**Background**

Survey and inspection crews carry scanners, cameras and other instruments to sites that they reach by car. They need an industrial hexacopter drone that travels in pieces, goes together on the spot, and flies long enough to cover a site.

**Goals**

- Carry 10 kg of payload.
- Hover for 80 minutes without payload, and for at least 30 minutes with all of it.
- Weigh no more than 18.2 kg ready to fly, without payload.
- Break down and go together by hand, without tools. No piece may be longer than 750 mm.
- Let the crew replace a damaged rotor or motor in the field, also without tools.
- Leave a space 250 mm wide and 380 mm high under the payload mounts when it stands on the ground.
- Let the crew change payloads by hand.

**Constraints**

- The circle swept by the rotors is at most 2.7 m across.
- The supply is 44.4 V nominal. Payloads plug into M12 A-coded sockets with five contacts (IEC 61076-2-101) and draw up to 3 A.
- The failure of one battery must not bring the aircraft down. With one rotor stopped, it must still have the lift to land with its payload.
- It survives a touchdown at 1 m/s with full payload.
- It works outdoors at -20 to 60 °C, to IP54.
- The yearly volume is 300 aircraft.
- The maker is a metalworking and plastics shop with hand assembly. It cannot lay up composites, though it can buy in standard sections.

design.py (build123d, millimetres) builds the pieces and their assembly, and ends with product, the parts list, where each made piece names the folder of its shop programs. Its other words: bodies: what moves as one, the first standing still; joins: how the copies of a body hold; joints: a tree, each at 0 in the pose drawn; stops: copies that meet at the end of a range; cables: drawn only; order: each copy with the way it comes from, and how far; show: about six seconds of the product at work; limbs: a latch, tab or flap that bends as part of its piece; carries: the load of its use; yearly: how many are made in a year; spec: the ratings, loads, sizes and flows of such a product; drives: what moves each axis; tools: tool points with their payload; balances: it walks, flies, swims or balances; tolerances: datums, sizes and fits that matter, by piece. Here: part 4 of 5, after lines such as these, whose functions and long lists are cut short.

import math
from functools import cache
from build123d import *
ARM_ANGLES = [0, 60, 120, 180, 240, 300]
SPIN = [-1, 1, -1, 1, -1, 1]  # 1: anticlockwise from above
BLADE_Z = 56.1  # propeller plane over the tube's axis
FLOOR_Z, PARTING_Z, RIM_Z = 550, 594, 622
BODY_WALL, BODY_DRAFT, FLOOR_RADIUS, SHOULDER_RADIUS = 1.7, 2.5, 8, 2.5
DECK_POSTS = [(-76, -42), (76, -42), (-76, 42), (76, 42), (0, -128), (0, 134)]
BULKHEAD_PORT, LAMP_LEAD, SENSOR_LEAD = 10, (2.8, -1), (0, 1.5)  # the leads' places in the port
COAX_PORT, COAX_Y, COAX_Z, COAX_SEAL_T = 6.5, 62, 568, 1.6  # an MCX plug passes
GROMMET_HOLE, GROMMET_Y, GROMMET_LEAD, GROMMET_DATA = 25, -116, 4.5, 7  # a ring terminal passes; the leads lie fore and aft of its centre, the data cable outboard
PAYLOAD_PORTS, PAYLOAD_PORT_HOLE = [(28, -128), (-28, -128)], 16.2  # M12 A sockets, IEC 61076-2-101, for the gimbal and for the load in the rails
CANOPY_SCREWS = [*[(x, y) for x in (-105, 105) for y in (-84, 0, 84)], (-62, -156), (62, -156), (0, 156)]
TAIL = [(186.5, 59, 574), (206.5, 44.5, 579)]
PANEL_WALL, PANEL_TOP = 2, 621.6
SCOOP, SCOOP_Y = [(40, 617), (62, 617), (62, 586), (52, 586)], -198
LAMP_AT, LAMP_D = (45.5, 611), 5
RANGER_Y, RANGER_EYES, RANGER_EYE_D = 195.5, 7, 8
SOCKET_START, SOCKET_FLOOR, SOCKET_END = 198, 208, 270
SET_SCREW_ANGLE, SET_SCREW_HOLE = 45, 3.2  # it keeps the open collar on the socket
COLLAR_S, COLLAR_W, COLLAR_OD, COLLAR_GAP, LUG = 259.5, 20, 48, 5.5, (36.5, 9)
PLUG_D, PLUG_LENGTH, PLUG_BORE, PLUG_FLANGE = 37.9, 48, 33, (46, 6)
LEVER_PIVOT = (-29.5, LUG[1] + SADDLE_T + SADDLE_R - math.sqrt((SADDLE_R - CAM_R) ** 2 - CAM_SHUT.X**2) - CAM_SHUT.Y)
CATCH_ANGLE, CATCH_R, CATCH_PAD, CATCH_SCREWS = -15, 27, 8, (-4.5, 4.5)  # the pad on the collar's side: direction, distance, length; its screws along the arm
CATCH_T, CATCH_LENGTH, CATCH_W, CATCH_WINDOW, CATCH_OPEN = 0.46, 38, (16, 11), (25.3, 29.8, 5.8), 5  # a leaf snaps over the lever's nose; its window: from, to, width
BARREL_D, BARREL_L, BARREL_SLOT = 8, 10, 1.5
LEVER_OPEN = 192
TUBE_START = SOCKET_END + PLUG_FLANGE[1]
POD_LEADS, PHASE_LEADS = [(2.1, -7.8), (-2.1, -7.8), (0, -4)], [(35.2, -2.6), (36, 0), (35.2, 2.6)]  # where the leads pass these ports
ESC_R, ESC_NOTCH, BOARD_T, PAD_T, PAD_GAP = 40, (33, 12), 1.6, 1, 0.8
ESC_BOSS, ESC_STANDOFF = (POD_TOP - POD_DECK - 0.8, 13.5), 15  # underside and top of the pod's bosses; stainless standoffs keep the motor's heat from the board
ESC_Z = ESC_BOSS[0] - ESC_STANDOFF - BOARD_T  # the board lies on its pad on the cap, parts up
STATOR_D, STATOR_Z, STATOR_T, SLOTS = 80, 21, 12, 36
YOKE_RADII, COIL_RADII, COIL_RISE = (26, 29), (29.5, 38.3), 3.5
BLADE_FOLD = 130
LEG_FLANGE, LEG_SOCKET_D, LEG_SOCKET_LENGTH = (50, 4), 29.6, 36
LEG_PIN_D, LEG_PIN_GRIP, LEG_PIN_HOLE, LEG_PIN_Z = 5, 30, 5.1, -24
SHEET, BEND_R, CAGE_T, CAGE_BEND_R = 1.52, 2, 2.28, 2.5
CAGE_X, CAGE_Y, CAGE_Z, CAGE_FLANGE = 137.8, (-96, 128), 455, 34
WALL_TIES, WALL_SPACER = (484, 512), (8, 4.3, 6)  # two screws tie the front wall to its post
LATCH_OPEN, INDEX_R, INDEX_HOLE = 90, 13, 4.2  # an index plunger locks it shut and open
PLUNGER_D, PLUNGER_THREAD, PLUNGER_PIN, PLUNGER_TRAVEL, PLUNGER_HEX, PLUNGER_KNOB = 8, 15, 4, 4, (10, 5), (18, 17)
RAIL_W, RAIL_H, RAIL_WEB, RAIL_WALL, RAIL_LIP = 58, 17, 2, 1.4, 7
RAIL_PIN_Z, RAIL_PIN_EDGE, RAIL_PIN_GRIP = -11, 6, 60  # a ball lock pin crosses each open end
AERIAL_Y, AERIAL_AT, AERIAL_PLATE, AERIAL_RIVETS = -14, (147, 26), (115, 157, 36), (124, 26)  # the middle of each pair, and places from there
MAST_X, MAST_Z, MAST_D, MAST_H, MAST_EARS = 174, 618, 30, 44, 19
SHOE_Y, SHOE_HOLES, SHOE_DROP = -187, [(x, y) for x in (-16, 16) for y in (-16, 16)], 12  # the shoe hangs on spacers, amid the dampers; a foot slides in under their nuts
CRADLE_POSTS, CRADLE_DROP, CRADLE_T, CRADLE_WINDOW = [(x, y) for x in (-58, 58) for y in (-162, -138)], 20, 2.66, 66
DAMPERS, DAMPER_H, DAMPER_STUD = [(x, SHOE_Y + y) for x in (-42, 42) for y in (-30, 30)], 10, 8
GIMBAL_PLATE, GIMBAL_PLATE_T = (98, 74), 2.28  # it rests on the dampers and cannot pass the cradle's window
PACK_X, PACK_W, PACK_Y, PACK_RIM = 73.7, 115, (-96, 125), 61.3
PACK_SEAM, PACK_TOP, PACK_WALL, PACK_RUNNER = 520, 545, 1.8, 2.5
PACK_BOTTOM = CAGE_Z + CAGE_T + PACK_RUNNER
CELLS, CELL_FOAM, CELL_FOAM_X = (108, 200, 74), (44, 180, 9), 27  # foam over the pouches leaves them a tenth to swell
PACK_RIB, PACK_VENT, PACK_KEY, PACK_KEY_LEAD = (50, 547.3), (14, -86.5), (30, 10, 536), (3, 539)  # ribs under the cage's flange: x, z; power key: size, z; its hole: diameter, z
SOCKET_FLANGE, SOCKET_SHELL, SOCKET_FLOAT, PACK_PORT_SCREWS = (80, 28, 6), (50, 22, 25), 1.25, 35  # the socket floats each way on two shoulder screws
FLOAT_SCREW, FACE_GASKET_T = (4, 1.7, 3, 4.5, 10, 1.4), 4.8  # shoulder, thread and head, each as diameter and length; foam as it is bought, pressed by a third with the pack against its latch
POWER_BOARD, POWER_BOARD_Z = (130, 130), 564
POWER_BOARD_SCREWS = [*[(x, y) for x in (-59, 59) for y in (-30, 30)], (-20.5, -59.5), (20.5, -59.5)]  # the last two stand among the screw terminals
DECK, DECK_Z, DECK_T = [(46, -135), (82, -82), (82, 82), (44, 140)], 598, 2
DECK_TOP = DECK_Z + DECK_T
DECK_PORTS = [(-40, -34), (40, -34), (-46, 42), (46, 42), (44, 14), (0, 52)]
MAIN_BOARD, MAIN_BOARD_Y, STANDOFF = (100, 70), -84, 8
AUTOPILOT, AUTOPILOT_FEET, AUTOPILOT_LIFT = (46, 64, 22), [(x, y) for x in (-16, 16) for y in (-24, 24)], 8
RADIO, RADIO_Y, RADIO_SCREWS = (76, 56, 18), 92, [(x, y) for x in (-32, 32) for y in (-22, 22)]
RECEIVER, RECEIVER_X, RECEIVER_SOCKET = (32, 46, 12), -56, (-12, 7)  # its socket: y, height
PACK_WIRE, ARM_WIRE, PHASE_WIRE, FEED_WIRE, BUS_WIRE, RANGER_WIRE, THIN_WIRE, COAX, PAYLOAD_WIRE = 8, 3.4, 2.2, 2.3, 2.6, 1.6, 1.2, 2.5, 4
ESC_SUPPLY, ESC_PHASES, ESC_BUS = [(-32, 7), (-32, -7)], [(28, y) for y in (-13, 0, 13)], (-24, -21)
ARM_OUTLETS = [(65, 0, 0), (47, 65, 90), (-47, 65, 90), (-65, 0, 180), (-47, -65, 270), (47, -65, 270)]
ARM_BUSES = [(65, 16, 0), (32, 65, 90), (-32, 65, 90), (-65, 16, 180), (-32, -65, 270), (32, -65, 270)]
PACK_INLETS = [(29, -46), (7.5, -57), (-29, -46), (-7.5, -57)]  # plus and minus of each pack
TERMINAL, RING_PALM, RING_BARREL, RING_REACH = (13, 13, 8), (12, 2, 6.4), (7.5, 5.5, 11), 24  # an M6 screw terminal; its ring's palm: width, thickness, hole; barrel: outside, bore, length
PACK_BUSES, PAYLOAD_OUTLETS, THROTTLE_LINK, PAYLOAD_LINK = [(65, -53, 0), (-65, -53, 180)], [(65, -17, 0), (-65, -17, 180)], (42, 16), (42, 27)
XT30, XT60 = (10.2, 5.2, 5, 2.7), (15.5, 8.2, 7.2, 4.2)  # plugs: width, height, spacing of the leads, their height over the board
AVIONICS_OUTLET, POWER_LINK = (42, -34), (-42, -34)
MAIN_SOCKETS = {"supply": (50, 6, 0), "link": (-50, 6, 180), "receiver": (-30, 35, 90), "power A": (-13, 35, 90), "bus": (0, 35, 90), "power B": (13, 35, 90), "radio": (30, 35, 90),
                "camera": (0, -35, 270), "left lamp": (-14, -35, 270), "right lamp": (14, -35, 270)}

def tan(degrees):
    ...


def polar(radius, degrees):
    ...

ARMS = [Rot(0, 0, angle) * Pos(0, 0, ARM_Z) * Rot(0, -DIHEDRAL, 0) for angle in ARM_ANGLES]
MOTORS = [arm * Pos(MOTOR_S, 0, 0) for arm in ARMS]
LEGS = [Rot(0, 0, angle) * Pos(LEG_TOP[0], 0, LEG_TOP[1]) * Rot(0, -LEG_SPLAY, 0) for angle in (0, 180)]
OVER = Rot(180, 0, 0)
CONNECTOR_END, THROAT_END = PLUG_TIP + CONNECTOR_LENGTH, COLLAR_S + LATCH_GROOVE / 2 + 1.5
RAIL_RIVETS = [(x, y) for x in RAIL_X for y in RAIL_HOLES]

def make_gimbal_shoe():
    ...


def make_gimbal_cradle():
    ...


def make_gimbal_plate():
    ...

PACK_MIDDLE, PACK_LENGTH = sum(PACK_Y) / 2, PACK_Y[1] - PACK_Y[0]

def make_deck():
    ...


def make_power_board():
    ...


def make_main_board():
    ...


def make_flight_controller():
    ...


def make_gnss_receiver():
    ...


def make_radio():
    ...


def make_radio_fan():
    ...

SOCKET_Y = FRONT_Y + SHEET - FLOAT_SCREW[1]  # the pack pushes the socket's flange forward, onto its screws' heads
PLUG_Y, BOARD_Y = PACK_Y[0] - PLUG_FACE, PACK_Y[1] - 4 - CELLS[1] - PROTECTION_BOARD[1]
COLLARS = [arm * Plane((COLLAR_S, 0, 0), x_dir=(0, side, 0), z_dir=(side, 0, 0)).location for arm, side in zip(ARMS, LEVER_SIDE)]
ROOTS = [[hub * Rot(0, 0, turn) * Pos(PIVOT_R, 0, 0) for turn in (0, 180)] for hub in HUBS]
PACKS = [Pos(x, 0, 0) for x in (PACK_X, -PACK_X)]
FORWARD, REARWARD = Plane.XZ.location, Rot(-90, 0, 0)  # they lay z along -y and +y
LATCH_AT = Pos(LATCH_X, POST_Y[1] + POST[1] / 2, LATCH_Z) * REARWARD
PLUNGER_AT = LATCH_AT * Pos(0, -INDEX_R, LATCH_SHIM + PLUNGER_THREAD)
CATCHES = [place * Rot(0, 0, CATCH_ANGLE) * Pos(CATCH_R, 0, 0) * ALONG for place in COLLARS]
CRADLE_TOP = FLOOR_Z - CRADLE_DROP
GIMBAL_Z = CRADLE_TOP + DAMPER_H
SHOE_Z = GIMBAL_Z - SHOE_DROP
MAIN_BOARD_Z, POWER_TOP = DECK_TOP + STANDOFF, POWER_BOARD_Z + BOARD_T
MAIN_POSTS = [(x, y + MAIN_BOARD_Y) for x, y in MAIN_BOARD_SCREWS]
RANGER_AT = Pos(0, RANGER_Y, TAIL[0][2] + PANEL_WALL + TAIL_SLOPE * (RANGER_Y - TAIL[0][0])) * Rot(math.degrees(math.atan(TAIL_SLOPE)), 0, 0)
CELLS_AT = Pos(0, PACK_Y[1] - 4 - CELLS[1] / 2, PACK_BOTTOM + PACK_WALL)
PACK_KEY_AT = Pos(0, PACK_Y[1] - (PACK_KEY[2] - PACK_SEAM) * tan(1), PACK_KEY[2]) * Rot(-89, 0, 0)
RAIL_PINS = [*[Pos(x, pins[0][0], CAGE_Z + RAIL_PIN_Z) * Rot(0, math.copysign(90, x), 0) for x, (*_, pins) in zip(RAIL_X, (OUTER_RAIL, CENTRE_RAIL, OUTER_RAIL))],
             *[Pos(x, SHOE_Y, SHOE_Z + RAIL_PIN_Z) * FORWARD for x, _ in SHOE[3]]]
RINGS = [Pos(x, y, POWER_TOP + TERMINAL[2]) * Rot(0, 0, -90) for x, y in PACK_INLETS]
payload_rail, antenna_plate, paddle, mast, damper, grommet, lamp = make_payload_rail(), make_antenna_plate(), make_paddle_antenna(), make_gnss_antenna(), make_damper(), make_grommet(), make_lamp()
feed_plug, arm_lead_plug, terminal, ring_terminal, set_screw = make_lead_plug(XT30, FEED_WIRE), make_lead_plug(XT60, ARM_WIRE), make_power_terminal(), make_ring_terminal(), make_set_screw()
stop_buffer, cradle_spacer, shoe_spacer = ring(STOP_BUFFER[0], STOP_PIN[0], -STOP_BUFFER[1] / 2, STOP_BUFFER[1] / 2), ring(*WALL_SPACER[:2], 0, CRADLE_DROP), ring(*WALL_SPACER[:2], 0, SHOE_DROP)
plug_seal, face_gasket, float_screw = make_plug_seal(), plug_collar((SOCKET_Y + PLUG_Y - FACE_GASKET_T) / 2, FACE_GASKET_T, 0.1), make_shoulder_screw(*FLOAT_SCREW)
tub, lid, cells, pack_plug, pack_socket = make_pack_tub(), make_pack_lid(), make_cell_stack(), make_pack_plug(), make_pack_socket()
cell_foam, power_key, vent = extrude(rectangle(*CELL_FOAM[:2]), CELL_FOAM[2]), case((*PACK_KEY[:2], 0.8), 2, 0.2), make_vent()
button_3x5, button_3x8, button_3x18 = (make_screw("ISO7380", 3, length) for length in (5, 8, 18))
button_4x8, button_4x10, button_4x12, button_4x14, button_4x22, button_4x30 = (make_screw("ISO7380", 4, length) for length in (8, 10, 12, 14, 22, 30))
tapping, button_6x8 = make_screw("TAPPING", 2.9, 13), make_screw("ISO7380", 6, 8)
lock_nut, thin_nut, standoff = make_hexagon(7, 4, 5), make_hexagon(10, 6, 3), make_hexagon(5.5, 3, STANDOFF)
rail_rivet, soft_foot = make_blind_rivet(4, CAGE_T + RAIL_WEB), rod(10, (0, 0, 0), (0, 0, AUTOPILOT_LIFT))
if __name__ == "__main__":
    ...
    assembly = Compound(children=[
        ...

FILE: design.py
        *[pack * Pos(x, SOCKET_Y, PACK_SEAM) * REARWARD * float_screw for pack in PACKS for x in (-PACK_PORT_SCREWS, PACK_PORT_SCREWS)],  # Contact screw, thread lock
        Pos(0, 0, CRADLE_TOP - CRADLE_T) * make_gimbal_cradle(),  # Gimbal cradle-1
        *[Pos(x, y, CRADLE_TOP) * cradle_spacer for x, y in CRADLE_POSTS],  # Cradle spacer
        *[Pos(x, y, CRADLE_TOP - CRADLE_T) * OVER * button_4x30 for x, y in CRADLE_POSTS],  # Cradle screw, thread lock
        *[Pos(x, y, GIMBAL_Z) * damper for x, y in DAMPERS],  # Gimbal damper
        Pos(0, SHOE_Y, GIMBAL_Z) * make_gimbal_plate(),  # Gimbal plate-1
        *[Pos(x, y, z) * face * lock_nut for z, face in ((CRADLE_TOP - CRADLE_T, OVER), (GIMBAL_Z + GIMBAL_PLATE_T, Location())) for x, y in DAMPERS],  # Damper nut
        Pos(0, SHOE_Y, SHOE_Z) * make_gimbal_shoe(),  # Gimbal shoe-1
        *[Pos(x, SHOE_Y + y, SHOE_Z) * shoe_spacer for x, y in SHOE_HOLES],  # Shoe spacer
        *[Pos(x, SHOE_Y + y, SHOE_Z - RAIL_WEB) * OVER * button_4x22 for x, y in SHOE_HOLES],  # Shoe screw
        *[Pos(x, SHOE_Y + y, GIMBAL_Z + GIMBAL_PLATE_T) * lock_nut for x, y in SHOE_HOLES],  # Shoe nut

        *[pack * tub for pack in PACKS],  # Pack tub
        *[pack * lid for pack in PACKS],  # Pack lid
        *[pack * CELLS_AT * cells for pack in PACKS],  # Battery cell stack
        *[pack * Pos(0, PLUG_Y, PACK_SEAM) * FORWARD * pack_plug for pack in PACKS],  # Pack plug
        *[pack * plug_seal for pack in PACKS],  # Plug seal
        *[pack * CELLS_AT * Pos(x, 0, CELLS[2]) * cell_foam for pack in PACKS for x in (-CELL_FOAM_X, CELL_FOAM_X)],  # Cell foam
        *[pack * Pos(*PACK_VENT, PACK_BOTTOM) * OVER * vent for pack in PACKS],  # Pack vent
        *[pack * PACK_KEY_AT * power_key for pack in PACKS],  # Power key

        Pos(0, 0, POWER_BOARD_Z) * make_power_board(),  # Power board-1
        *[Pos(x, y, POWER_TOP) * button_3x8 for x, y in POWER_BOARD_SCREWS],  # Power board screw, thread lock
        *[Pos(x, y + MAIN_BOARD_Y, MAIN_BOARD_Z + BOARD_T + XT30[3]) * Rot(0, 0, facing) * feed_plug for x, y, facing in [MAIN_SOCKETS["supply"]]],  # XT30 plug
        *[Pos(x, y, POWER_TOP + XT60[3]) * Rot(0, 0, facing) * arm_lead_plug for x, y, facing in ARM_OUTLETS],  # XT60 plug
        *[Pos(x, y, POWER_TOP) * terminal for x, y in PACK_INLETS],  # Power terminal
        *[place * ring_terminal for place in RINGS],  # Ring terminal
        *[place * Pos(0, 0, RING_PALM[1]) * button_6x8 for place in RINGS],  # Terminal screw, thread lock
        Pos(0, 0, DECK_Z) * make_deck(),  # Deck-1
        *[Pos(x, y, DECK_TOP) * button_3x8 for x, y in DECK_POSTS],  # Deck screw, thread lock
        *[Pos(x, y, DECK_TOP) * standoff for x, y in MAIN_POSTS],  # Standoff
        *[Pos(x, y, DECK_Z) * OVER * button_3x5 for x, y in MAIN_POSTS],  # Standoff screw, thread lock
        *[Pos(x, y, MAIN_BOARD_Z + BOARD_T) * button_3x5 for x, y in MAIN_POSTS],  # Standoff screw, thread lock
        Pos(0, MAIN_BOARD_Y, MAIN_BOARD_Z) * make_main_board(),  # Main board-1
        *[Pos(x, y, DECK_TOP) * soft_foot for x, y in AUTOPILOT_FEET],  # Autopilot damper
        Pos(0, 0, DECK_TOP + AUTOPILOT_LIFT) * make_flight_controller(),  # Flight controller-1
        Pos(0, RADIO_Y, DECK_TOP) * make_radio(),  # Radio-1
        Pos(0, RADIO_Y, DECK_TOP + RADIO[2]) * make_radio_fan(),  # Radio fan-1
        *[Pos(x, y + RADIO_Y, DECK_Z) * OVER * button_3x8 for x, y in RADIO_SCREWS],  # Radio screw, thread lock
        Pos(RECEIVER_X, 0, DECK_TOP) * make_gnss_receiver(),  # GNSS receiver-1
    ])


# ---- The product

COATED = "#2a2b2e zinc flake steel"


def copies(name, index=0, each=1):
    """The copies of a piece that belong to one arm, leg or pack."""
    return [f"{name}-{index * each + k + 1}" for k in range(each)]


def one(name, index=0):
    return f"{name}-{index + 1}"


def at(place, *point):
    return [round(v, 4) for v in (place * Pos(*point)).position]


def way(place, *direction):
    return [round(v, 6) for v in (place * Pos(*direction)).position - place.position]


def made(folder, material, finish, **more):
    return {"folder": folder, "material": material, "finish": finish, **more}


def bought(name, material, finish, grams, **more):
    return {"bought": name, "material": material, "finish": finish, "grams": grams, **more}


def standard(name, finish=COATED):
    return {"bought": name, "finish": finish}


def thread(d, start, end, male=False):
    return {"male": male, "d": d, "pitch": {2.5: 0.45, 3: 0.5, 4: 0.7, 5: 0.8, 6: 1, 8: 1, 16: 1.5}[d], "from": list(start), "to": list(end)}


def handed(name, arm, each=1, k=0):
    """The copy of a piece that differs with its rotor's hand."""
    return one(f"{name} {'CCW' if SPIN[arm] > 0 else 'CW'}", arm // 2 * each + k)


def blade(arm, end):
    return handed("Propeller blade", arm, 2, end)


def put(names, direction=None, travel=30, **more):
    names = [names] if isinstance(names, str) else names
    return {"put": names, **({"from": direction, "travel": travel} if direction else {}), **more}


NYLON, ALLOY, STRONG_ALLOY, SHEET_ALLOY, CARBON = "PA6-GF30", "aluminium 6061-T6", "aluminium 7075-T6", "aluminium 5052-H32", "carbon fibre"
CAST_ALLOY = "aluminium A356"  # A356-T6, yield 185 MPa at least: the welded body goes out for hardening before it is drilled
BLACK, ANODISED, RED, RUBBER = "#222326 plastic", "#2a2b2e anodised aluminium", "#ee1414 plastic", "black rubber"
STATOR, RADIO_SET = "brushless motor stator 8012, wound, 36 slots, 100 KV, 44.4 V", "radio link 2.4 GHz, 12 V 8 W, with fan"
PLUNGER = "index plunger M8x1, pin 4, travel 4, no rest position"
ARM_CODES = [("CW", "A", "yellow plastic"), ("CCW", "B", "blue plastic")]
SEALANTS = {"Nose seal": 0.2, "Tail seal": 0.2, "Coax seal": 0.07, "Tube seal": 5.3, "Lead seal": 0.4, "Phase seal": 0.2, "Plug seal": 0.8}  # grams

PIECES = {
    "Lower shell": made("lower_shell", CAST_ALLOY, "#222326 paint"),
    "Upper shell": made("upper_shell", CAST_ALLOY, "#222326 paint"),
    "Hatch strut": made("hatch_strut", ALLOY, "aluminium"),
    "Canopy": made("canopy", "ASA", RED),
    "Canopy gasket": made("canopy_gasket", "foam", RUBBER),
    "Nose panel": made("nose_panel", "ASA", RED),
    "Tail panel": made("tail_panel", "ASA", RED),
    "Stub band": made("stub_band", ALLOY, ANODISED),
    "Arm socket": made("arm_socket", STRONG_ALLOY, ANODISED),
    "Arm collar": made("arm_collar", ALLOY, ANODISED),
    "Clamp lever": made("clamp_lever", STRONG_ALLOY, ANODISED),
    "Lever catch": made("lever_catch", "stainless spring steel 301", "blackened steel", flexible=True),
    "Arm plug": made("arm_plug", STRONG_ALLOY, ANODISED),
    "Pod": made("pod", "aluminium A380", "#2a2b2e paint"),
    "Clamp cap": made("clamp_cap", "aluminium A380", "#2a2b2e paint"),
    "Pod cap": made("pod_cap", "aluminium A380", "#2a2b2e paint"),
    "Thermal pad": made("thermal_pad", "silicone", "grey rubber"),
    "Motor controller": made("motor_controller", "FR4", "green"),
    "Stator carrier": made("stator_carrier", ALLOY, ANODISED),
    "Rotor bell": made("rotor_bell", ALLOY, ANODISED),
    "Rotor shaft": made("rotor_shaft", "stainless steel 303", "stainless steel"),
    "Rotor spacer": made("rotor_spacer", "stainless steel 303", "stainless steel"),
    "Lower hub plate": made("lower_hub_plate", STRONG_ALLOY, ANODISED),
    "Upper hub plate": made("upper_hub_plate", STRONG_ALLOY, ANODISED),
    "Propeller blade CW": made("blade_cw", NYLON, "#6c6e71 plastic"),
    "Propeller blade CCW": made("blade_ccw", NYLON, "#6c6e71 plastic"),
    "Leg socket": made("leg_socket", ALLOY, ANODISED),
    "Leg ferrule": made("leg_ferrule", STRONG_ALLOY, ANODISED),
    "T-fitting": made("t_fitting", "aluminium A380", "#2a2b2e paint"),
    "Skid sleeve": made("skid_sleeve", "foam", RUBBER),
    "Cage": made("cage", SHEET_ALLOY, ANODISED),
    "Front wall": made("front_wall", SHEET_ALLOY, ANODISED),
    "Cage post": made("cage_post", ALLOY, ANODISED),
    "Latch post": made("latch_post", ALLOY, ANODISED),
    "Pack latch": made("pack_latch", SHEET_ALLOY, ANODISED),
    "Pack guide": made("pack_guide", "acetal (POM)", BLACK),
    "Payload rail": made("payload_rail", "aluminium 6063-T6", ANODISED),
    "Centre payload rail": made("centre_payload_rail", "aluminium 6063-T6", ANODISED),
    "Gimbal shoe": made("gimbal_shoe", "aluminium 6063-T6", ANODISED),
    "Antenna plate": made("antenna_plate", SHEET_ALLOY, ANODISED),
    "Gimbal cradle": made("gimbal_cradle", SHEET_ALLOY, ANODISED),
    "Gimbal plate": made("gimbal_plate", SHEET_ALLOY, ANODISED),
    "Deck": made("deck", "phenolic laminate", BLACK),
    "Pack tub": made("pack_tub", "PC-ABS V0", "#303134 plastic"),
    "Pack lid": made("pack_lid", "PC-ABS V0", "#303134 plastic"),
    "Power board": made("power_board", "FR4", "green"),
    "Main board": made("main_board", "FR4", "green"),

    "Arm tube": bought("roll-wrapped carbon tube 40 x 38", CARBON, BLACK, 97),
    "Leg strut": bought("roll-wrapped carbon tube 25 x 22", CARBON, BLACK, 89),
    "Skid tube": bought("roll-wrapped carbon tube 20 x 18", CARBON, BLACK, 43),
    "Stator core": bought(STATOR, "electrical steel M270-35A", "steel", 146),
    "Stator winding": bought(STATOR, "copper", "copper", 70),
    "Rotor magnet ring": bought("brushless motor rotor ring 8012, 42 magnets", "steel", "steel", 73),
    "Bearing outer ring": standard("BEARING 6901", "steel"),
    "Bearing inner ring": standard("BEARING 6901", "steel"),
    "Shim": bought("shim 12 x 16 x 0.3, stainless", "stainless steel 304", "stainless steel", 0.2),
    "Preload spring": bought("bearing preload wave spring 15.8 x 12.2, one turn, free length 1.6, 25 N at 0.8", "stainless spring steel 301", "stainless steel", 0.1, flexible=True),
    "Circlip": bought("shaft circlip DIN 471 12 x 1, groove 11.5 x 1.1", "spring steel", "blackened steel", 0.5, flexible=True),
    "Pivot screw, thread lock": bought("shoulder screw 6 x 16, short thread M5 x 6, 12.9", "alloy steel 12.9", COATED, 6.8, threads=[thread(5, (0, 0, -0.8), (0, 0, -6), True)]),
    "Latch screw, thread lock": bought("shoulder screw 5 x 6, M4, 12.9", "alloy steel 12.9", COATED, 3.4, threads=[thread(4, (0, 0, -2), (0, 0, -8), True)]),
    "Pivot washer": bought("nylon thrust washer 6.2 x 20 x 1", "PA6", BLACK, 0.3),
    "Latch washer": bought("PTFE washer 5.2 x 10 x 0.5", "PTFE", "white plastic", 0.1),
    "Pivot spring": bought("wave spring 15 x 13.4, three turns, free length 2.8, 40 N at 1.6", "stainless spring steel 301", "stainless steel", 0.3, flexible=True),
    "Blade bush": bought("sintered bronze bush 6 x 10 x 8", "sintered bronze", "bronze", 2.7),
    "Hub pillar": bought("aluminium round spacer M3 x 7, plain, outside 8", ALLOY, ANODISED, 0.8),
    **{name: bought(f"aluminium round spacer M4 x {length}, plain, outside 8", ALLOY, ANODISED, length / 10)
       for name, length in (("Wall spacer", WALL_SPACER[2]), ("Cradle spacer", CRADLE_DROP), ("Shoe spacer", SHOE_DROP))},
    "Saddle washer": bought("coved saddle washer M4, 11 across, radius 12.5, stainless", "stainless steel 304", "stainless steel", 1),
    "Controller standoff, thread lock": bought("male-female hexagon standoff M3 x 15 + 6, 5.5 across flats, stainless", "stainless steel 303", "stainless steel", 3.1,
                                               threads=[thread(3, (0, 0, -0.75), (0, 0, -6), True), thread(3, (0, 0, ESC_STANDOFF), (0, 0, ESC_STANDOFF - 6))]),
    "Payload stop pin": bought("slotted spring pin ISO 8752 5 x 60, heavy duty, stainless", "stainless spring steel 301", "stainless steel", 5.5),
    "Payload buffer": bought("rubber tube 5 x 8, cut to 55", "rubber EPDM", RUBBER, 2),
    "Plunger body": bought(PLUNGER, "zinc steel", "zinc steel", 6, threads=[thread(PLUNGER_D, (0, 0, -1), (0, 0, -PLUNGER_THREAD), True)]),
    "Plunger pin": bought(PLUNGER, "steel pin, blackened, with a pa6 knob", BLACK, 6),
    "Plunger nut": standard("ISO4035 M8x1"),
    "Latch stop pin": standard("ISO2338 3x10", "stainless steel"),
    "Latch spring": standard("DIN137 M5"),
    "Barrel nut": bought("cross dowel barrel nut M4, 8 x 10, slotted, steel", "mild steel S235", "zinc steel", 3.3, threads=[thread(4, (-BARREL_D / 2, 0, -BARREL_L / 2), (BARREL_D / 2, 0, -BARREL_L / 2))]),
    "Key pin": standard("ISO2338 4x8", "stainless steel"),
    "Lock pin": bought("ball lock pin 5 x 30, button knob, stainless", "stainless steel 304", "blackened steel", 11),
    "Payload lock pin": bought("ball lock pin 5 x 60, button knob, stainless", "stainless steel 304", "blackened steel", 16),
    "Arm O-ring": standard("ORING 37.5x1.5", RUBBER),
    "Pod O-ring": standard("ORING 80x2", RUBBER),
    **{name: bought("one-part polyurethane sealant", "polyurethane rubber", RUBBER, grams) for name, grams in SEALANTS.items()},
    **{f"Arm receptacle {hand}": bought(f"round connector insert, pins, 2 x 40 A and 4 signals, code {code}", "PA6", colour, 16) for hand, code, colour in ARM_CODES},
    **{f"Arm connector {hand}": bought(f"round connector insert, floating sockets, 2 x 40 A and 4 signals, code {code}", "PA6", colour, 14) for hand, code, colour in ARM_CODES},
    "Payload socket": bought("circular connector M12 A, 5 sockets, rear mount M16 x 1.5, 60 V 4 A, sealed unmated", "brass", "nickel", 18, threads=[thread(16, (0, 0, 0), (0, 0, 10), True)]),
    "Payload socket nut": bought("lock nut M16 x 1.5, 19 across flats, nickel-plated brass", "brass", "nickel", 2.8, threads=[thread(16, (0, 0, 0), (0, 0, 3))]),
    "Pack socket": bought("blade connector, 200 A and 2 signals, with guide pins, floating panel half", "PA6", BLACK, 48, threads=[thread(3, (x, 0, 0), (x, 0, 6)) for x in (-PACK_PORT_SCREWS, PACK_PORT_SCREWS)]),
    "Socket gasket": bought("self-adhesive closed-cell foam gasket 54 x 24 x 4.8 for that blade connector", "foam", RUBBER, 0.36),
    "Contact screw, thread lock": bought("float-mount shoulder screw 4 x 1.7, M3, low head 10, stainless", "stainless steel 304", "stainless steel", 1.2, threads=[thread(3, (0, 0, -0.5), (0, 0, -FLOAT_SCREW[3]), True)]),
    "Pack plug": bought("blade connector, 200 A and 2 signals, sealed board-mount pack half", "PA6", BLACK, 26),
    "XT30 plug": bought("XT30 cable plug with sheath, 30 A", "PA6", "yellow plastic", 1.5),
    "XT60 plug": bought("XT60 cable plug with sheath, 60 A", "PA6", "yellow plastic", 4),
    "Power terminal": bought("board-mount screw terminal M6, 13 x 13, 25 pins, 250 A, tinned brass", "brass", "tin", 11, threads=[thread(6, (0, 0, TERMINAL[2]), (0, 0, 0))]),
    "Ring terminal": bought("bare ring terminal 16 mm2, M6", "copper, tinned", "tin", 4.9),  # heat-shrink tube covers each barrel
    "Battery cell stack": bought("lithium battery 12S 44.4 V 22 Ah with protection board (soft-start switch, balancer, CAN), 150 A fuse and thermistor", "lithium cells", "aluminium", 4180),
    "Cell foam": bought("self-adhesive foam strip 44 x 9, cut to 180", "foam", RUBBER, 5),
    "Power key": bought("self-adhesive membrane key 30 x 10 with charge lamps", "PET", BLACK, 0.4),
    "Flight controller": bought("flight controller with three inertial units, barometer, compass and two CAN ports, 5 V 3 W", ALLOY, "dark grey paint", 75),
    "Autopilot damper": bought("self-adhesive silicone gel damper 10 x 8", "silicone", "blue rubber", 0.7),
    "Radio": bought(RADIO_SET, ALLOY, "grey paint", 105, threads=[thread(3, (x, y, 0), (x, y, 8)) for x, y in RADIO_SCREWS]),
    "Radio fan": bought(RADIO_SET, "PBT-GF30", BLACK, 13),
    "GNSS receiver": bought("dual-antenna RTK receiver, CAN, 5 V 1 W", ALLOY, "grey paint", 30),
    "GNSS antenna": bought("helical GNSS antenna 30 x 44 with flange", "ASA", BLACK, 24),
    "Paddle antenna": bought("hinged paddle antenna 2.4 GHz, 160 long", "ASA", BLACK, 19, threads=[thread(6, (0, 0, 0), (0, 0, 7), True)]),
    "Camera": bought("pilot's camera 19 x 19, 12 V 1 W", "ABS", "black plastic", 9),
    "Lamp": bought("position lamp, 5 mm LED with resistor, 5 V", "PC", "clear", 0.4),
    "Rangefinder": bought("laser rangefinder, 5 V 0.4 W", "ABS", "black plastic", 6),
    **{name: bought("press-in membrane vent for an 8 mm hole", "TPE", RUBBER, 0.3) for name in ("Vent", "Pack vent")},
    "Grommet": bought("membrane grommet for a 25 mm hole, 1.5 to 2 mm panel", "rubber EPDM", RUBBER, 2.6),
    "Gimbal damper": bought("vibration damper 10 x 10, two M4 studs", "rubber CR", RUBBER, 3.7, threads=[thread(4, (0, 0, 0), (0, 0, DAMPER_STUD), True), thread(4, (0, 0, -DAMPER_H), (0, 0, -DAMPER_H - DAMPER_STUD), True)]),
    "Standoff": bought("hexagon standoff M3 x 8, female-female, 5.5 across flats, brass", "brass", "brass", 1.41, threads=[thread(3, (0, 0, z), (0, 0, STANDOFF / 2)) for z in (0, STANDOFF)]),
    "Tube rivet": bought("closed-end rivet 3.2 x 10, ISO 16585, stainless", "stainless steel 304", "blackened steel", 0.9, set=True),  # carbon would corrode an aluminium one
    "Wall rivet": bought("closed-end rivet 3.2 x 9.5, ISO 15973, aluminium", "aluminium AlMg3.5", ANODISED, 0.4, set=True),
    "Cap screw, thread lock": bought("sealing screw M3 x 10, socket head with an O-ring under it, stainless", "stainless steel 304", "blackened steel", 0.9, threads=[thread(3, (0, 0, 0), (0, 0, -10), True)]),
    **{name: bought("closed-end rivet 4 x 9.5, ISO 15973, aluminium", "aluminium AlMg3.5", ANODISED, 0.7, set=True) for name in ("Rail rivet", "Plate rivet")},
    **{name: standard("ISO10511 M4") for name in ("Damper nut", "Shoe nut")},
    "Antenna nut, thread lock": standard("ISO4035 M6"),
    "Canopy screw": standard("ISO4762 M2.5x8"),
    "Hub screw, thread lock": standard("ISO4762 M3x10"),
    "Draw bolt": standard("ISO4017 M4x30"),  # set so that the shut lever pulls 800 N; the collar's channel then locks its head
    "Collar screw, thread lock": standard("ISO4026 M3x4"),  # run in flush, not tightened: its tip stands free in the socket's hole
    **{name: standard("ISO7380 M3x5") for name in ("Standoff screw, thread lock", "Catch screw, thread lock")},
    **{name: standard("ISO7380 M3x8") for name in ("Mast screw, nylon patch", "Power board screw, thread lock", "Deck screw, thread lock", "Radio screw, thread lock")},
    "Pillar screw, thread lock": standard("ISO7380 M3x18"),
    "Guide screw": standard("ISO10642 M3x16"),
    "Socket screw, thread lock": standard("ISO7380 M4x12"),
    "Wall screw, thread lock": standard("ISO7380 M4x14"),

    "Shoe screw": standard("ISO7380 M4x22"),
    "Cradle screw, thread lock": standard("ISO7380 M4x30"),
    "Terminal screw, thread lock": standard("ISO7380 M6x8"),
    "Clamp screw, thread lock": standard("ISO4762 M3x12"),
    **{name: standard("ISO7380 M4x8") for name in ("Motor screw, thread lock", "Cage screw, thread lock")},
    **{name: standard("ISO7380 M4x10") for name in ("Leg screw, thread lock", "Post screw, thread lock")},
    "Strut screw, thread lock": standard("ISO7380 M4x12"),
    "Panel screw": standard("TAPPING 2.9x13"),
}

ARM_PIECES = {"Arm tube": 1, "Arm plug": 1, "Key pin": 1, "Pod": 1, "Clamp cap": 1, "Clamp screw, thread lock": 4, "Tube rivet": 1, "Thermal pad": 1, "Controller standoff, thread lock": 4,
              "Motor controller": 1, "Pod cap": 1, "Pod O-ring": 1, "Tube seal": 1, "Lead seal": 1, "Phase seal": 1, "Cap screw, thread lock": 4, "Stator carrier": 1, "Motor screw, thread lock": 4, "Stator core": 1, "Stator winding": 1, "Bearing outer ring": 2}
ROTOR_PIECES = {"Rotor bell": 1, "Rotor magnet ring": 1, "Rotor shaft": 1, "Rotor spacer": 1, "Preload spring": 1, "Bearing inner ring": 2, "Shim": 1, "Circlip": 1, "Lower hub plate": 1, "Hub screw, thread lock": 4,
                "Upper hub plate": 1, "Hub pillar": 2, "Pillar screw, thread lock": 2, "Pivot washer": 4, "Pivot spring": 2, "Pivot screw, thread lock": 2}
LEG_PIECES = {"Leg ferrule": 1, "Leg strut": 1, "T-fitting": 1, "Skid tube": 1, "Skid sleeve": 2}
PACK_PIECES = {"Pack tub": 1, "Pack lid": 1, "Battery cell stack": 1, "Pack plug": 1, "Plug seal": 1, "Cell foam": 2, "Pack vent": 1, "Power key": 1}
RAILS = ["Payload rail-1", "Centre payload rail-1", "Payload rail-2"]
UP, DOWN, FRONT, REAR = [0, 0, 1], [0, 0, -1], [0, -1, 0], [0, 1, 0]


def members(pieces, index):
    return [copy for name, each in pieces.items() for copy in copies(name, index, each)]


def pairs(index, *rows):
    return [[one(a, index), one(b, index), how] for a, b, how in rows]


bodies = {"body": ["Lower shell-1"], "pack latch": ["Pack latch-1", "Plunger body-1", "Plunger nut-1"], "plunger": ["Plunger pin-1"]}
joints, stops, drives, limbs = [], [], [], []
joins = [
    ["Upper shell-1", "Lower shell-1", "weld"],  # a TIG butt weld all round, through the wall
    ["Canopy gasket-1", "Upper shell-1", "glue"], ["Vent-1", "Canopy-1", "press"],
    ["Camera-1", "Nose panel-1", "glue"], ["Lamp-1", "Nose panel-1", "glue"], ["Lamp-2", "Nose panel-1", "glue"], ["Lamp-3", "Tail panel-1", "glue"], ["Rangefinder-1", "Tail panel-1", "glue"],
    ["GNSS receiver-1", "Deck-1", "glue"], ["Latch stop pin-1", "Latch post-1", "press"], *[[terminal, "Power board-1", "solder"] for terminal in copies("Power terminal", 0, 4)],
    *[[seal, "Lower shell-1", "glue"] for seal in ("Nose seal-1", "Tail seal-1", *copies("Coax seal", 0, 4))], *[[seal, "Upper shell-1", "glue"] for seal in ("Nose seal-1", "Tail seal-1", *copies("Coax seal", 2, 2))],
    *[[damper, other, "glue"] for damper in copies("Autopilot damper", 0, 4) for other in ("Deck-1", "Flight controller-1")],
    *[[rivet, name, "stake"] for k, name in enumerate(RAILS) for rivet in copies("Rail rivet", k, 3)],
    *[[one("Payload stop pin", k), name, "press"] for k, name in enumerate(RAILS)],
]

for i, (arm, motor) in enumerate(zip(ARMS, MOTORS)):
    n, up = i + 1, way(arm, 0, 0, 1)
    bodies |= {f"lever {n}": [one("Clamp lever", i)], f"arm {n}": [*members(ARM_PIECES, i), handed("Arm connector", i)], f"rotor {n}": members(ROTOR_PIECES, i)}
    limbs.append({"name": f"catch {n}", "of": one("Lever catch", i), "box": [[CATCH_PAD / 2, -CATCH_W[0], -1], [CATCH_LENGTH + 1, CATCH_W[0], 1]], "at": at(CATCHES[i], CATCH_PAD / 2, 0, CATCH_T / 2),
                  "axis": way(CATCHES[i], 0, -1, 0), "range": [0, CATCH_OPEN]})
    joints += [
        {"name": f"lever {n}", "type": "hinge", "on": "body", "moves": f"lever {n}", "at": at(COLLARS[i], *LEVER_PIVOT, 0), "axis": way(COLLARS[i], 0, 0, 1), "range": [0, LEVER_OPEN],
         "after": {f"catch {n}": CATCH_OPEN}, "holds_by": [one("Clamp lever", i), one("Lever catch", i)]},
        {"name": f"arm {n}", "type": "slide", "on": "body", "moves": f"arm {n}", "at": at(arm, COLLAR_S, 0, 0), "axis": way(arm, 1, 0, 0), "range": [0, PLUG_LENGTH + 2], "comes_out": True,
         "after": {f"catch {n}": CATCH_OPEN, f"lever {n}": LEVER_OPEN}},
        {"name": f"rotor {n}", "type": "hinge", "on": f"arm {n}", "moves": f"rotor {n}", "at": at(motor, 0, 0, STATOR_Z), "axis": up},
    ]
    stops += [{"joint": f"arm {n}", "at": 0, "between": [one("Arm plug", i), one("Arm socket", i)]}, {"joint": f"lever {n}", "at": 0, "between": [one("Clamp lever", i), one("Arm collar", i)]}]
    drives.append({"joint": f"rotor {n}", "by": [one("Stator core", i), one("Rotor magnet ring", i)], "rated": 2.1, "peak": 3.4, "speed": 21000})
    for end, root in enumerate(ROOTS[i]):
        name = f"blade {n}{'ab'[end]}"
        bodies[name] = [blade(i, end), one("Blade bush", 2 * i + end)]
        joins.append([one("Blade bush", 2 * i + end), blade(i, end), "glue"])
        joints.append({"name": name, "type": "hinge", "on": f"rotor {n}", "moves": name, "at": at(root, 0, 0, BLADE_Z), "axis": up, "range": [-BLADE_FOLD, BLADE_FOLD],
                       "holds_by": [one("Pivot washer", 4 * i + 2 * end), blade(i, end)]})
    joins += pairs(i, ("Arm collar", "Arm socket", "clamp"), ("Saddle washer", "Arm collar", "glue"), ("Arm plug", "Arm tube", "glue"), ("Key pin", "Arm plug", "press"),
                   ("Clamp cap", "Arm tube", "clamp"), ("Stator core", "Stator carrier", "glue"), ("Rotor magnet ring", "Rotor bell", "glue"), ("Rotor shaft", "Rotor bell", "press"),
                   ("Tube seal", "Arm tube", "glue"), ("Lead seal", "Pod", "glue"), ("Phase seal", "Pod", "glue"))
    joins += [[handed("Arm receptacle", i), one("Arm socket", i), "glue"], [handed("Arm connector", i), one("Arm plug", i), "glue"]]
    joins += [[one(piece, i), shell, "glue"] for piece in ("Arm socket", "Stub band") for shell in ("Lower shell-1", "Upper shell-1")]
    joins += [[name, one(seat, i), "glue"] for piece, seat in (("Bearing outer ring", "Stator carrier"), ("Bearing inner ring", "Rotor shaft")) for name in copies(piece, i, 2)]

joints += [
    {"name": "pack latch", "type": "hinge", "on": "body", "moves": "pack latch", "at": at(LATCH_AT, 0, 0, 0), "axis": FRONT, "range": [0, LATCH_OPEN], "after": {"plunger": PLUNGER_TRAVEL},
     "holds_by": ["Plunger pin-1", "Latch post-1"]},
    {"name": "plunger", "type": "slide", "on": "pack latch", "moves": "plunger", "at": at(PLUNGER_AT, 0, 0, 0), "axis": REAR, "range": [0, PLUNGER_TRAVEL]},
]
stops += [{"joint": "pack latch", "at": angle, "between": ["Pack latch-1", "Latch stop pin-1"]} for angle in (0, LATCH_OPEN)]
for i, (place, seat) in enumerate(zip(RAIL_PINS, [*RAILS, "Gimbal shoe-1", "Gimbal shoe-1"])):
    name = f"payload pin {i + 1}"
    bodies[name] = [one("Payload lock pin", i)]
    joints.append({"name": name, "type": "slide", "on": "body", "moves": name, "at": at(place, 0, 0, 0), "axis": way(place, 0, 0, 1), "range": [0, RAIL_PIN_GRIP + 8], "comes_out": True})
    stops.append({"joint": name, "at": 0, "between": [one("Payload lock pin", i), seat]})
for i, leg in enumerate(LEGS):
    n = i + 1
    bodies |= {f"lock pin {n}": [one("Lock pin", i)], f"leg {n}": members(LEG_PIECES, i), f"pack {n}": members(PACK_PIECES, i)}
    joints += [
        {"name": f"lock pin {n}", "type": "slide", "on": "body", "moves": f"lock pin {n}", "at": at(leg, 0, 0, LEG_PIN_Z), "axis": REAR, "range": [0, 38], "comes_out": True},  # only with its button pressed
        {"name": f"leg {n}", "type": "slide", "on": "body", "moves": f"leg {n}", "at": at(leg, 0, 0, LEG_PIN_Z), "axis": way(leg, 0, 0, -1), "range": [0, LEG_SOCKET_LENGTH], "comes_out": True,
         "after": {f"lock pin {n}": 38}, "lifted": True},
        {"name": f"pack {n}", "type": "slide", "on": "body", "moves": f"pack {n}", "at": at(PACKS[i], 0, 0, PACK_SEAM), "axis": REAR, "range": [0, PACK_LENGTH + 6], "comes_out": True,
         "after": {"plunger": PLUNGER_TRAVEL, "pack latch": LATCH_OPEN}},
    ]
    stops += [{"joint": f"lock pin {n}", "at": 0, "between": [one("Lock pin", i), one("Leg socket", i)]}, {"joint": f"leg {n}", "at": 0, "between": [one("Leg ferrule", i), one("Leg socket", i)]},
              {"joint": f"pack {n}", "at": 0, "between": [one("Pack plug", i), one("Pack socket", i)]}]
    joins += pairs(i, ("Leg strut", "Leg ferrule", "glue"), ("Leg strut", "T-fitting", "glue"), ("Skid tube", "T-fitting", "glue"), ("Pack lid", "Pack tub", "weld"),
                   ("Battery cell stack", "Pack tub", "glue"), ("Pack plug", "Battery cell stack", "solder"), ("Pack vent", "Pack tub", "press"), ("Power key", "Pack lid", "glue"),
                   *[("Plug seal", piece, "glue") for piece in ("Pack plug", "Pack tub", "Pack lid")], ("Socket gasket", "Pack socket", "glue"))
    joins += [[foam, one("Battery cell stack", i), "glue"] for foam in copies("Cell foam", i, 2)]
    joins += [[sleeve, one("Skid tube", i), "glue"] for sleeve in copies("Skid sleeve", i, 2)]


def arm_steps(i):
    """Builds one motor, its pod and its arm, plugs the arm in and shuts its lever."""
    up, down, out, inward = way(ARMS[i], 0, 0, 1), way(ARMS[i], 0, 0, -1), way(ARMS[i], 1, 0, 0), way(ARMS[i], -1, 0, 0)
    aside = way(CATCHES[i], 0, 0, 1)
    lower, upper = ([one(ring, 2 * i + k) for ring in ("Bearing outer ring", "Bearing inner ring")] for k in (0, 1))
    return [
        {"group": f"bell {i}", "steps": [put(one("Rotor bell", i)), put(one("Rotor magnet ring", i), down), put(one("Rotor shaft", i), up, 40), put(one("Rotor spacer", i), down, 35),
                                         put(one("Preload spring", i), down, 35)]},
        {"group": f"cap {i}", "steps": [put(one("Pod cap", i)), put(one("Pod O-ring", i), up, 25), put(one("Thermal pad", i), up), put(one("Motor controller", i), up)]},
        {"group": f"pod {i}", "steps": [
            put(one("Stator carrier", i)), put(lower, down), put(upper, up), put([one("Stator core", i), one("Stator winding", i)], up), put(f"@bell {i}", up, 40),
            put(one("Shim", i), down), put(one("Circlip", i), down), put(one("Pod", i), down, 40), put(copies("Motor screw, thread lock", i, 4), down, 40),
            put(copies("Controller standoff, thread lock", i, 4), down, 40)]},
        {"group": f"arm {i}", "steps": [
            put(one("Arm plug", i)), put(one("Key pin", i), down), put(handed("Arm connector", i), inward, 40), put(one("Arm tube", i), out, 50), put(one("Tube seal", i), in_place="poured"),
            put(f"@pod {i}", out, 60), put(one("Clamp cap", i), up), put(copies("Clamp screw, thread lock", i, 4), up), put(one("Tube rivet", i), up, 15),
            put([one("Lead seal", i), one("Phase seal", i)], in_place="poured"), put(f"@cap {i}", down), put(copies("Cap screw, thread lock", i, 4), down, 40)]},
        {"group": f"lever {i}", "steps": [put(one("Clamp lever", i)), put(one("Barrel nut", i), out, 15)]},
        put(one("Arm collar", i), out), put(one("Collar screw, thread lock", i), way(COLLARS[i], *polar(1, SET_SCREW_ANGLE), 0), 15), put(f"@arm {i}", out, 60),
        put(one("Saddle washer", i), up), put(f"@lever {i}", up), put(one("Draw bolt", i), down, 40), put(one("Lever catch", i), aside, 15), put(copies("Catch screw, thread lock", i, 2), aside, 15),
    ]


def propeller_steps(i):
    """Builds a propeller on the bench and bolts it to its bell."""
    up, down, washers = way(ARMS[i], 0, 0, 1), way(ARMS[i], 0, 0, -1), copies("Pivot washer", i, 4)
    blades = [{"group": f"blade {i}{end}", "steps": [put(blade(i, end)), put(one("Blade bush", 2 * i + end), up, 12)]} for end in (0, 1)]
    layers = [copies("Hub pillar", i, 2), copies("Pivot spring", i, 2), washers[::2], f"@blade {i}0", f"@blade {i}1", washers[1::2], one("Upper hub plate", i), copies("Pivot screw, thread lock", i, 2)]
    return [*blades, {"group": f"propeller {i}", "steps": [put(one("Lower hub plate", i)), *[put(layer, up) for layer in layers], put(copies("Pillar screw, thread lock", i, 2), down)]},
            put(f"@propeller {i}", up), put(copies("Hub screw, thread lock", i, 4), up, 40)]


def socket_steps(i):
    out = way(ARMS[i], 1, 0, 0)
    return [put(one("Stub band", i), out, 15), put(one("Arm socket", i), out, 60), put(one("Socket screw, thread lock", i), way(ARMS[i], 0, 0, -1)), put(handed("Arm receptacle", i), out, 75),
            put(one("Arm O-ring", i), out, 50)]


def leg_socket_steps(i):
    down = way(LEGS[i], 0, 0, -1)
    return [put(one("Leg socket", i), down), put(copies("Leg screw, thread lock", i, 4), down, 50)]


def leg_steps(i):
    up, down, ends = way(LEGS[i], 0, 0, 1), way(LEGS[i], 0, 0, -1), (way(LEGS[i], 0, -1, 0), way(LEGS[i], 0, 1, 0))
    return [{"group": f"leg {i}", "steps": [put(one("T-fitting", i)), put(one("Skid tube", i), FRONT, 290), *[put(sleeve, end, 100) for sleeve, end in zip(copies("Skid sleeve", i, 2), ends)],
                                            put(one("Leg strut", i), up, 40), put(one("Leg ferrule", i), up, 40)]},
            put(f"@leg {i}", down, 45), put(one("Lock pin", i), REAR, 45)]


def pack_steps(i):
    """The plug is soldered into the protection board, and goes into the case with the cells, in wet sealant."""
    return [{"group": f"cells {i}", "steps": [put(one("Battery cell stack", i)), put(one("Pack plug", i), FRONT)]},
            {"group": f"pack {i}", "steps": [put(one("Pack tub", i)), put(one("Pack vent", i), DOWN), put(f"@cells {i}", UP, 70), put(copies("Cell foam", i, 2), UP),
                                             put(one("Pack lid", i), UP), put(one("Plug seal", i), in_place="poured"), put(one("Power key", i), REAR, 40)]},
            put(f"@pack {i}", REAR, 240)]


def rail_steps(i):
    return [{"group": f"rail {i}", "steps": [put(RAILS[i]), put(one("Payload buffer", i), FRONT), put(one("Payload stop pin", i), [1, 0, 0], 70)]}]


def antenna_steps(i):
    return [{"group": f"antennas {i}", "steps": [put(one("Antenna plate", i)), put(copies("Paddle antenna", i, 2), DOWN), put(copies("Antenna nut, thread lock", i, 2), UP)]}]


def each(steps, count):
    return [step for i in range(count) for step in steps(i)]


order = [
    put("Lower shell-1"), put("Upper shell-1", UP, 40), put(copies("Grommet", 0, 2), DOWN), put(copies("Payload socket", 0, 2), UP, 90), put(copies("Payload socket nut", 0, 2), DOWN),
    *each(leg_socket_steps, 2), *each(socket_steps, 6),
    {"group": "nose", "steps": [put("Nose panel-1"), put(["Camera-1", "Lamp-1", "Lamp-2"], REAR, 35)]}, put("@nose", FRONT), put(copies("Panel screw", 0, 2), path=[[0, 70, 0], [0, 0, 60]]),
    {"group": "tail", "steps": [put("Tail panel-1"), put("Rangefinder-1", UP, 50), put("Lamp-3", FRONT)]}, put("@tail", REAR), put(copies("Panel screw", 1, 2), path=[[0, -70, 0], [0, 0, 60]]),
    put(copies("Coax seal", 0, 6), in_place="poured"), put(copies("GNSS antenna", 0, 2), UP), put(copies("Mast screw, nylon patch", 0, 4), UP, 60),
    {"group": "shoe", "steps": [put("Gimbal shoe-1"), put(copies("Shoe screw", 0, 4), DOWN), put(copies("Shoe spacer", 0, 4), UP), put("Gimbal plate-1", UP), put(copies("Shoe nut", 0, 4), UP)]},
    {"group": "gimbal mount", "steps": [put("Gimbal cradle-1"), put(copies("Gimbal damper", 0, 4), UP), put(copies("Damper nut", 0, 4), DOWN), put("@shoe", UP, 40), put(copies("Damper nut", 1, 4), UP)]},
    put(copies("Cradle spacer", 0, 4), DOWN), put("@gimbal mount", DOWN), put(copies("Cradle screw, thread lock", 0, 4), DOWN, 40),
    *each(antenna_steps, 2), *each(rail_steps, 3),
    {"group": "front wall", "steps": [put("Front wall-1"), put(copies("Pack socket", 0, 2), FRONT), put(copies("Contact screw, thread lock", 0, 4), REAR), put(copies("Socket gasket", 0, 2), REAR)]},
    {"group": "posts", "steps": [put("Pack guide-1"), put("Cage post-1", FRONT), put("Latch post-1", REAR), put(copies("Guide screw", 0, 2), FRONT), put(copies("Guide screw", 1, 2), REAR), put("Latch stop pin-1", REAR)]},
    {"group": "cage", "steps": [
        put("Cage-1"), *[put(f"@rail {i}", DOWN) for i in range(3)], put(copies("Rail rivet", 0, len(RAIL_RIVETS)), UP), put("@antennas 0", DOWN), put("@antennas 1", DOWN), put(copies("Plate rivet", 0, 4), UP),
        put("@posts", UP, 100), put(copies("Post screw, thread lock", 0, 2), DOWN), put("@front wall", FRONT),
        put(copies("Wall rivet", 0, 2), [1, 0, 0]), put(copies("Wall rivet", 1, 2), [-1, 0, 0]), put(copies("Wall spacer", 0, 2), [1, 0, 0], 25), put(copies("Wall screw, thread lock", 0, 2), FRONT)]},
    put("@cage", DOWN, 60), put(copies("Cage screw, thread lock", 0, 4), DOWN, 110), put(copies("Post screw, thread lock", 1, 2), UP, 90),
    {"group": "power board", "steps": [put("Power board-1"), put(copies("Power terminal", 0, 4), UP)]}, put("@power board", UP, 80), put(copies("Power board screw, thread lock", 0, len(POWER_BOARD_SCREWS)), UP, 80),
    put(copies("Ring terminal", 0, 4), UP, 70), put(copies("Terminal screw, thread lock", 0, 4), UP, 70),
    *[put(plug, path=[[*polar(4, facing), 0], [0, 0, 70]]) for plug, (_, _, facing) in zip(copies("XT60 plug", 0, 6), ARM_OUTLETS)],
    {"group": "deck", "steps": [
        put("Deck-1"), put(copies("Standoff", 0, 4), UP), put(copies("Standoff screw, thread lock", 0, 4), DOWN), put("Main board-1", UP), put(copies("Standoff screw, thread lock", 1, 4), UP),
        put(["Radio-1", "Radio fan-1"], UP), put(copies("Radio screw, thread lock", 0, 4), DOWN), put(copies("Autopilot damper", 0, 4), UP), put("Flight controller-1", UP), put("GNSS receiver-1", UP)]},
    put("@deck", UP, 50), put(copies("Deck screw, thread lock", 0, len(DECK_POSTS)), UP, 50), put("XT30 plug-1", path=[[4, 0, 0], [0, 0, 40]]),
    put(["Nose seal-1", "Tail seal-1"], in_place="poured"), put(copies("Hatch strut", 0, 2), UP), put(copies("Strut screw, thread lock", 0, 4), UP),
    *each(leg_steps, 2), *each(arm_steps, 6),
    put("Canopy gasket-1", UP), put("Canopy-1", UP, 40), put("Vent-1", UP), put(copies("Canopy screw", 0, len(CANOPY_SCREWS)), UP, 60),
    *each(propeller_steps, 6), *each(pack_steps, 2),
    *[put(name, REAR) for name in ("Latch washer-1", "Pack latch-1", "Latch spring-1", "Latch screw, thread lock-1")],
    {"group": "plunger", "steps": [put(["Plunger body-1", "Plunger pin-1"]), put("Plunger nut-1", FRONT)]}, put("@plunger", REAR),
    *[put(one("Payload lock pin", i), way(place, 0, 0, 1), 70) for i, place in enumerate(RAIL_PINS)],
]


def lead(d, finish, corners, body="body", bend=3.3):
    """A cable along straight runs, which bends at so many diameters' radius."""
    corners = [Vector(*corner) for corner in corners]
    ways = [(b - a).normalized() for a, b in zip(corners, corners[1:])]
    through = [(corners[0], ways[0])]
    for corner, before, after in zip(corners[1:], ways, ways[1:]):
        reach = bend * d * tan(before.get_angle(after) / 2)
        through += [(corner - before * reach, before), (corner + after * reach, after)]
    through.append((corners[-1], ways[-1]))
    return {"d": d, "finish": finish, "through": [[body, [round(v, 2) for v in point], [round(v, 3) for v in heading]] for point, heading in through]}


def entry(mouth, z, run, left=0.0, y0=0):
    """The last straight run of a cable into a lying socket."""
    x, y, facing = mouth
    end = Vector(x, y + y0, z) + Vector(polar(left, facing + 90))
    return [end + Vector(polar(run, facing)), end]


def main_entry(name, run, left=0.0):
    return entry(MAIN_SOCKETS[name], MAIN_BOARD_Z + BOARD_T + 2.2, run, left, MAIN_BOARD_Y)


POLES_OF_PAIR, SIGNAL = ((1, "red rubber"), (-1, RUBBER)), "grey rubber"
RECEIVER_CORES = [(colour, (k - 1.5) * 1.25) for k, colour in enumerate((RUBBER, "white rubber", "yellow rubber", "red rubber"))]  # JST GH: ground, CAN low, CAN high, 5 V
ESC_FACE, BARREL_Z = ESC_Z + BOARD_T, POWER_TOP + TERMINAL[2] + RING_BARREL[0] / 2
CELLS_FRONT, PORT_TOP = CELLS_AT.position.Y - CELLS[1] / 2, FLOOR_Z + BODY_WALL + 9
AUTOPILOT_Y, AUTOPILOT_Z, RADIO_FRONT = AUTOPILOT[1] / 2 - 3, DECK_TOP + AUTOPILOT_LIFT + 8, RADIO_Y - RADIO[1] / 2

# Rails
#   44.4 V: two packs, each by an ideal diode to the power board, so that neither charges the other; together 34 A in hover, 73 A with the payload, 180 A at full thrust.
#     Either pack can give it all: its 150 A fuse, which passes 180 A for a minute, is weaker than its 200 A blades, its 16 mm2 silicone pair, its 250 A screw terminals and the diode's three 300 A transistors.
#     Each pack has its own cut-out. It is slid home dead; its key then starts it softly. It reports its cells by a CAN pair.
#   44.4 V: power board, through a 40 A fuse each, to the six arms.
#   44.4 V: power board, through a 3 A fuse and an 18 AWG pair, to the main board.
#   44.4 V, 3 A: power board, through a fuse each, to the two payload sockets; their fifth contact takes video to the radio.
#     They have a CAN bus of their own, fused and clamped at each outlet, to the flight controller's second port.
#   12 V, 1 A: main board, for the radio with its fan, and the camera.
#   5 V A and 5 V B, 1 A each: main board; both feed the flight controller, A also the lamps, B the GNSS receiver, whose four cores are that pair and CAN.
# Loads
#   Each motor: its controller in the pod, by three 16 AWG leads with a loop that lets the cap come down. The controller takes 14 A rated and 30 A peak by a 14 AWG pair through the arm's connector.
#     The screened cable beside it has the throttle of that socket, from the flight controller's side socket, so an arm needs no address; and CAN, at 500 kbit/s, for telemetry.
#     Speed and position come from the back EMF; there is no encoder or brake.
#   Rangefinder, status lamp and the radio's data: the flight controller's rear sockets. Antennas: coaxial cables to radio and receiver.
#   Plugs on the main board: JST GH, a pin count for each pin-out, so no lead fits a socket that would harm it: lamps 2, camera 3, receiver 4, bus 5, the two like 5 V feeds 6, radio 7, link 8.
#   Stop: the button is on the remote control; a motor controller also shuts down when its throttle pulses cease.
cables = []
for i, (arm, motor) in enumerate(zip(ARMS, MOTORS)):
    body, bend_at = f"arm {i + 1}", 150 if ARM_ANGLES[i] % 180 == 0 else 128
    for side, colour in POLES_OF_PAIR:
        pad = (ESC_SUPPLY[0][0] + 1.5, side * 4.5, ESC_FACE + 1)
        cables += [lead(ARM_WIRE, colour, [at(arm, SOCKET_FLOOR, 7 * side, 0), at(arm, bend_at, 4 * side, 0), *entry(ARM_OUTLETS[i], POWER_TOP + XT60[3], 20, XT60[2] / 2 * side)]),
                   lead(ARM_WIRE, colour, [at(arm, CONNECTOR_END, 7 * side, 0), at(arm, TUBE_START, 7 * side, 0), at(arm, TUBE_START + 90, 0, 6 * side), at(motor, -120, *POD_LEADS[side < 0]),
                                           at(motor, -37, *POD_LEADS[side < 0]), at(motor, *pad)], body)]
    cables += [lead(BUS_WIRE, SIGNAL, [at(arm, SOCKET_FLOOR, 0, 8), at(arm, bend_at, 0, 8), *entry(ARM_BUSES[i], POWER_TOP + 2.2, 16)]),
               lead(BUS_WIRE, SIGNAL, [at(arm, CONNECTOR_END, 0, -8), at(arm, TUBE_START + 90, 9, 0), at(motor, -120, *POD_LEADS[2]), at(motor, -35, *POD_LEADS[2]), at(motor, *ESC_BUS, 3.5), at(motor, *ESC_BUS, ESC_FACE + 2)], body)]
    for k, ((x, y), rise) in enumerate(zip(ESC_PHASES, PHASE_LEADS)):
        turn_x, back_y, back_z = ((4, -20, -3), (-14, 19, 0), (4, 20, -3))[k]
        loop = [(*rise, STATOR_Z - COIL_RISE), (*rise, -2), (turn_x, rise[1], 0), (turn_x, back_y, back_z), (x - 1.5, y, ESC_FACE + 1)]
        cables.append(lead(PHASE_WIRE, ("blue rubber", "yellow rubber", "orange rubber")[k], [at(motor, *corner) for corner in loop], body))

for i, hand in enumerate((1, -1)):
    shell_top = PACK_SEAM + SOCKET_SHELL[1] / 2
    for (side, colour), (inlet_x, inlet_y) in zip(POLES_OF_PAIR, PACK_INLETS[2 * i:]):
        x, y, mouth = hand * PACK_X, GROMMET_Y + GROMMET_LEAD * side, inlet_y - RING_REACH
        cables.append(lead(PACK_WIRE, colour, [(x, y, shell_top), (x, y, BARREL_Z), (inlet_x, mouth - 29, BARREL_Z), (inlet_x, mouth, BARREL_Z)], bend=3.1))
    data_x, (outlet_x, outlet_y) = hand * (PACK_X + GROMMET_DATA), PAYLOAD_PORTS[i]
    key_lead = [(0, PACK_Y[1] - 0.4, PACK_KEY_LEAD[1]), (0, CELLS_FRONT + 8, PACK_KEY_LEAD[1]), (34, CELLS_FRONT - 3, PACK_KEY_LEAD[1]), (34, CELLS_FRONT - 3, CELLS_AT.position.Z + CELLS[2] - 1)]
    cables += [lead(RANGER_WIRE, SIGNAL, [(data_x, GROMMET_Y, shell_top), (data_x, GROMMET_Y, 563), *entry(PACK_BUSES[i], POWER_TOP + 2.2, 21)]),
               lead(THIN_WIRE, SIGNAL, [(hand * PACK_X + x, y, z) for x, y, z in key_lead], f"pack {i + 1}"),
               lead(PAYLOAD_WIRE, RUBBER, [(outlet_x + hand, outlet_y, PORT_TOP), (outlet_x + hand, outlet_y, 592), (hand * 60, -70, 592), (hand * 91, -50, 588), *entry(PAYLOAD_OUTLETS[i], POWER_TOP + 3.7, 26)]),
               lead(RANGER_WIRE, RUBBER, [(outlet_x - 3 * hand, outlet_y, PORT_TOP), (outlet_x - 3 * hand, outlet_y, 594), (hand * 6, -100, 594), (hand * 6, DECK_PORTS[5][1], 594),
                                          (hand * 6, DECK_PORTS[5][1], DECK_TOP + 10), (hand * 6, RADIO_FRONT, DECK_TOP + 10)])]
    for end, port_x, z, socket_y in ((1, 51, 608, RADIO_Y - 12), (-1, 41, 615, RADIO_Y + 8)):
        under_deck = [(72, 54, 586)] if end > 0 else [(64, -46, 590), (62, 16, 588)]
        corners = [*[(AERIAL_AT[0], AERIAL_Y + end * AERIAL_AT[1], up) for up in (CAGE_Z - SHEET + 7, 480)], (142, end * COAX_Y, 535), (142, end * COAX_Y, COAX_Z), (100, end * COAX_Y, COAX_Z), *under_deck,
                   (port_x, DECK_PORTS[3][1], 586), (port_x, DECK_PORTS[3][1], z + 3), (62 - 4 * end, socket_y, DECK_TOP + 8), (RADIO[0] / 2 + 6, socket_y, DECK_TOP + 8)]
        cables.append(lead(COAX, RUBBER, [(hand * x, y, z) for x, y, z in corners]))
    cables += [lead(COAX, RUBBER, [(hand * MAST_X, 0, MAST_Z), (hand * MAST_X, 0, DECK_TOP + 5), (RECEIVER_X + hand * RECEIVER[0] / 2, 0, DECK_TOP + 5)]),
               lead(THIN_WIRE, SIGNAL, [(hand * LAMP_AT[0], SCOOP_Y + PANEL_WALL + 1, LAMP_AT[1]), (hand * LAMP_AT[0], -190.3, LAMP_AT[1]), *[(hand * LAMP_LEAD[0], y, PARTING_Z + LAMP_LEAD[1]) for y in (-192.5, -168)],
                                        *main_entry("right lamp" if hand > 0 else "left lamp", 19)])]

for side, colour in POLES_OF_PAIR:
    x, y = AVIONICS_OUTLET[0] + 2.5 * side, AVIONICS_OUTLET[1]
    cables.append(lead(FEED_WIRE, colour, [(x, y, POWER_TOP + 2), (x, y, 613 - 2 * side), (72 - 2.5 * side, -54, 613 - 2 * side),
                                           *entry(MAIN_SOCKETS["supply"], MAIN_BOARD_Z + BOARD_T + XT30[3], 22 - 2.5 * side, XT30[2] / 2 * side, MAIN_BOARD_Y)]))
for name in ("power A", "bus", "power B"):
    x = MAIN_SOCKETS[name][0]
    cables.append(lead(BUS_WIRE, SIGNAL, [(x, -AUTOPILOT_Y, AUTOPILOT_Z), (x, -AUTOPILOT_Y - 8, AUTOPILOT_Z), *main_entry(name, 5)]))
for d, start, (port_x, rise), turn_y, x, socket_x in ((RANGER_WIRE, [(0, RANGER_Y, RANGER_AT.position.Z + 11)], SENSOR_LEAD, RANGER_Y, -30, -13),
                                                      (THIN_WIRE, [(0, y, LAMP_AT[1]) for y in (TAIL[1][0] - PANEL_WALL - 1, 196)], LAMP_LEAD, 193, -25, 0)):
    cables.append(lead(d, SIGNAL, [*start, *[(port_x, y, PARTING_Z + rise) for y in (turn_y, 168)], (x, 138, 608), (x, 126, 622), (x, 62, 622), (socket_x, 44, AUTOPILOT_Z), (socket_x, AUTOPILOT_Y, AUTOPILOT_Z)]))
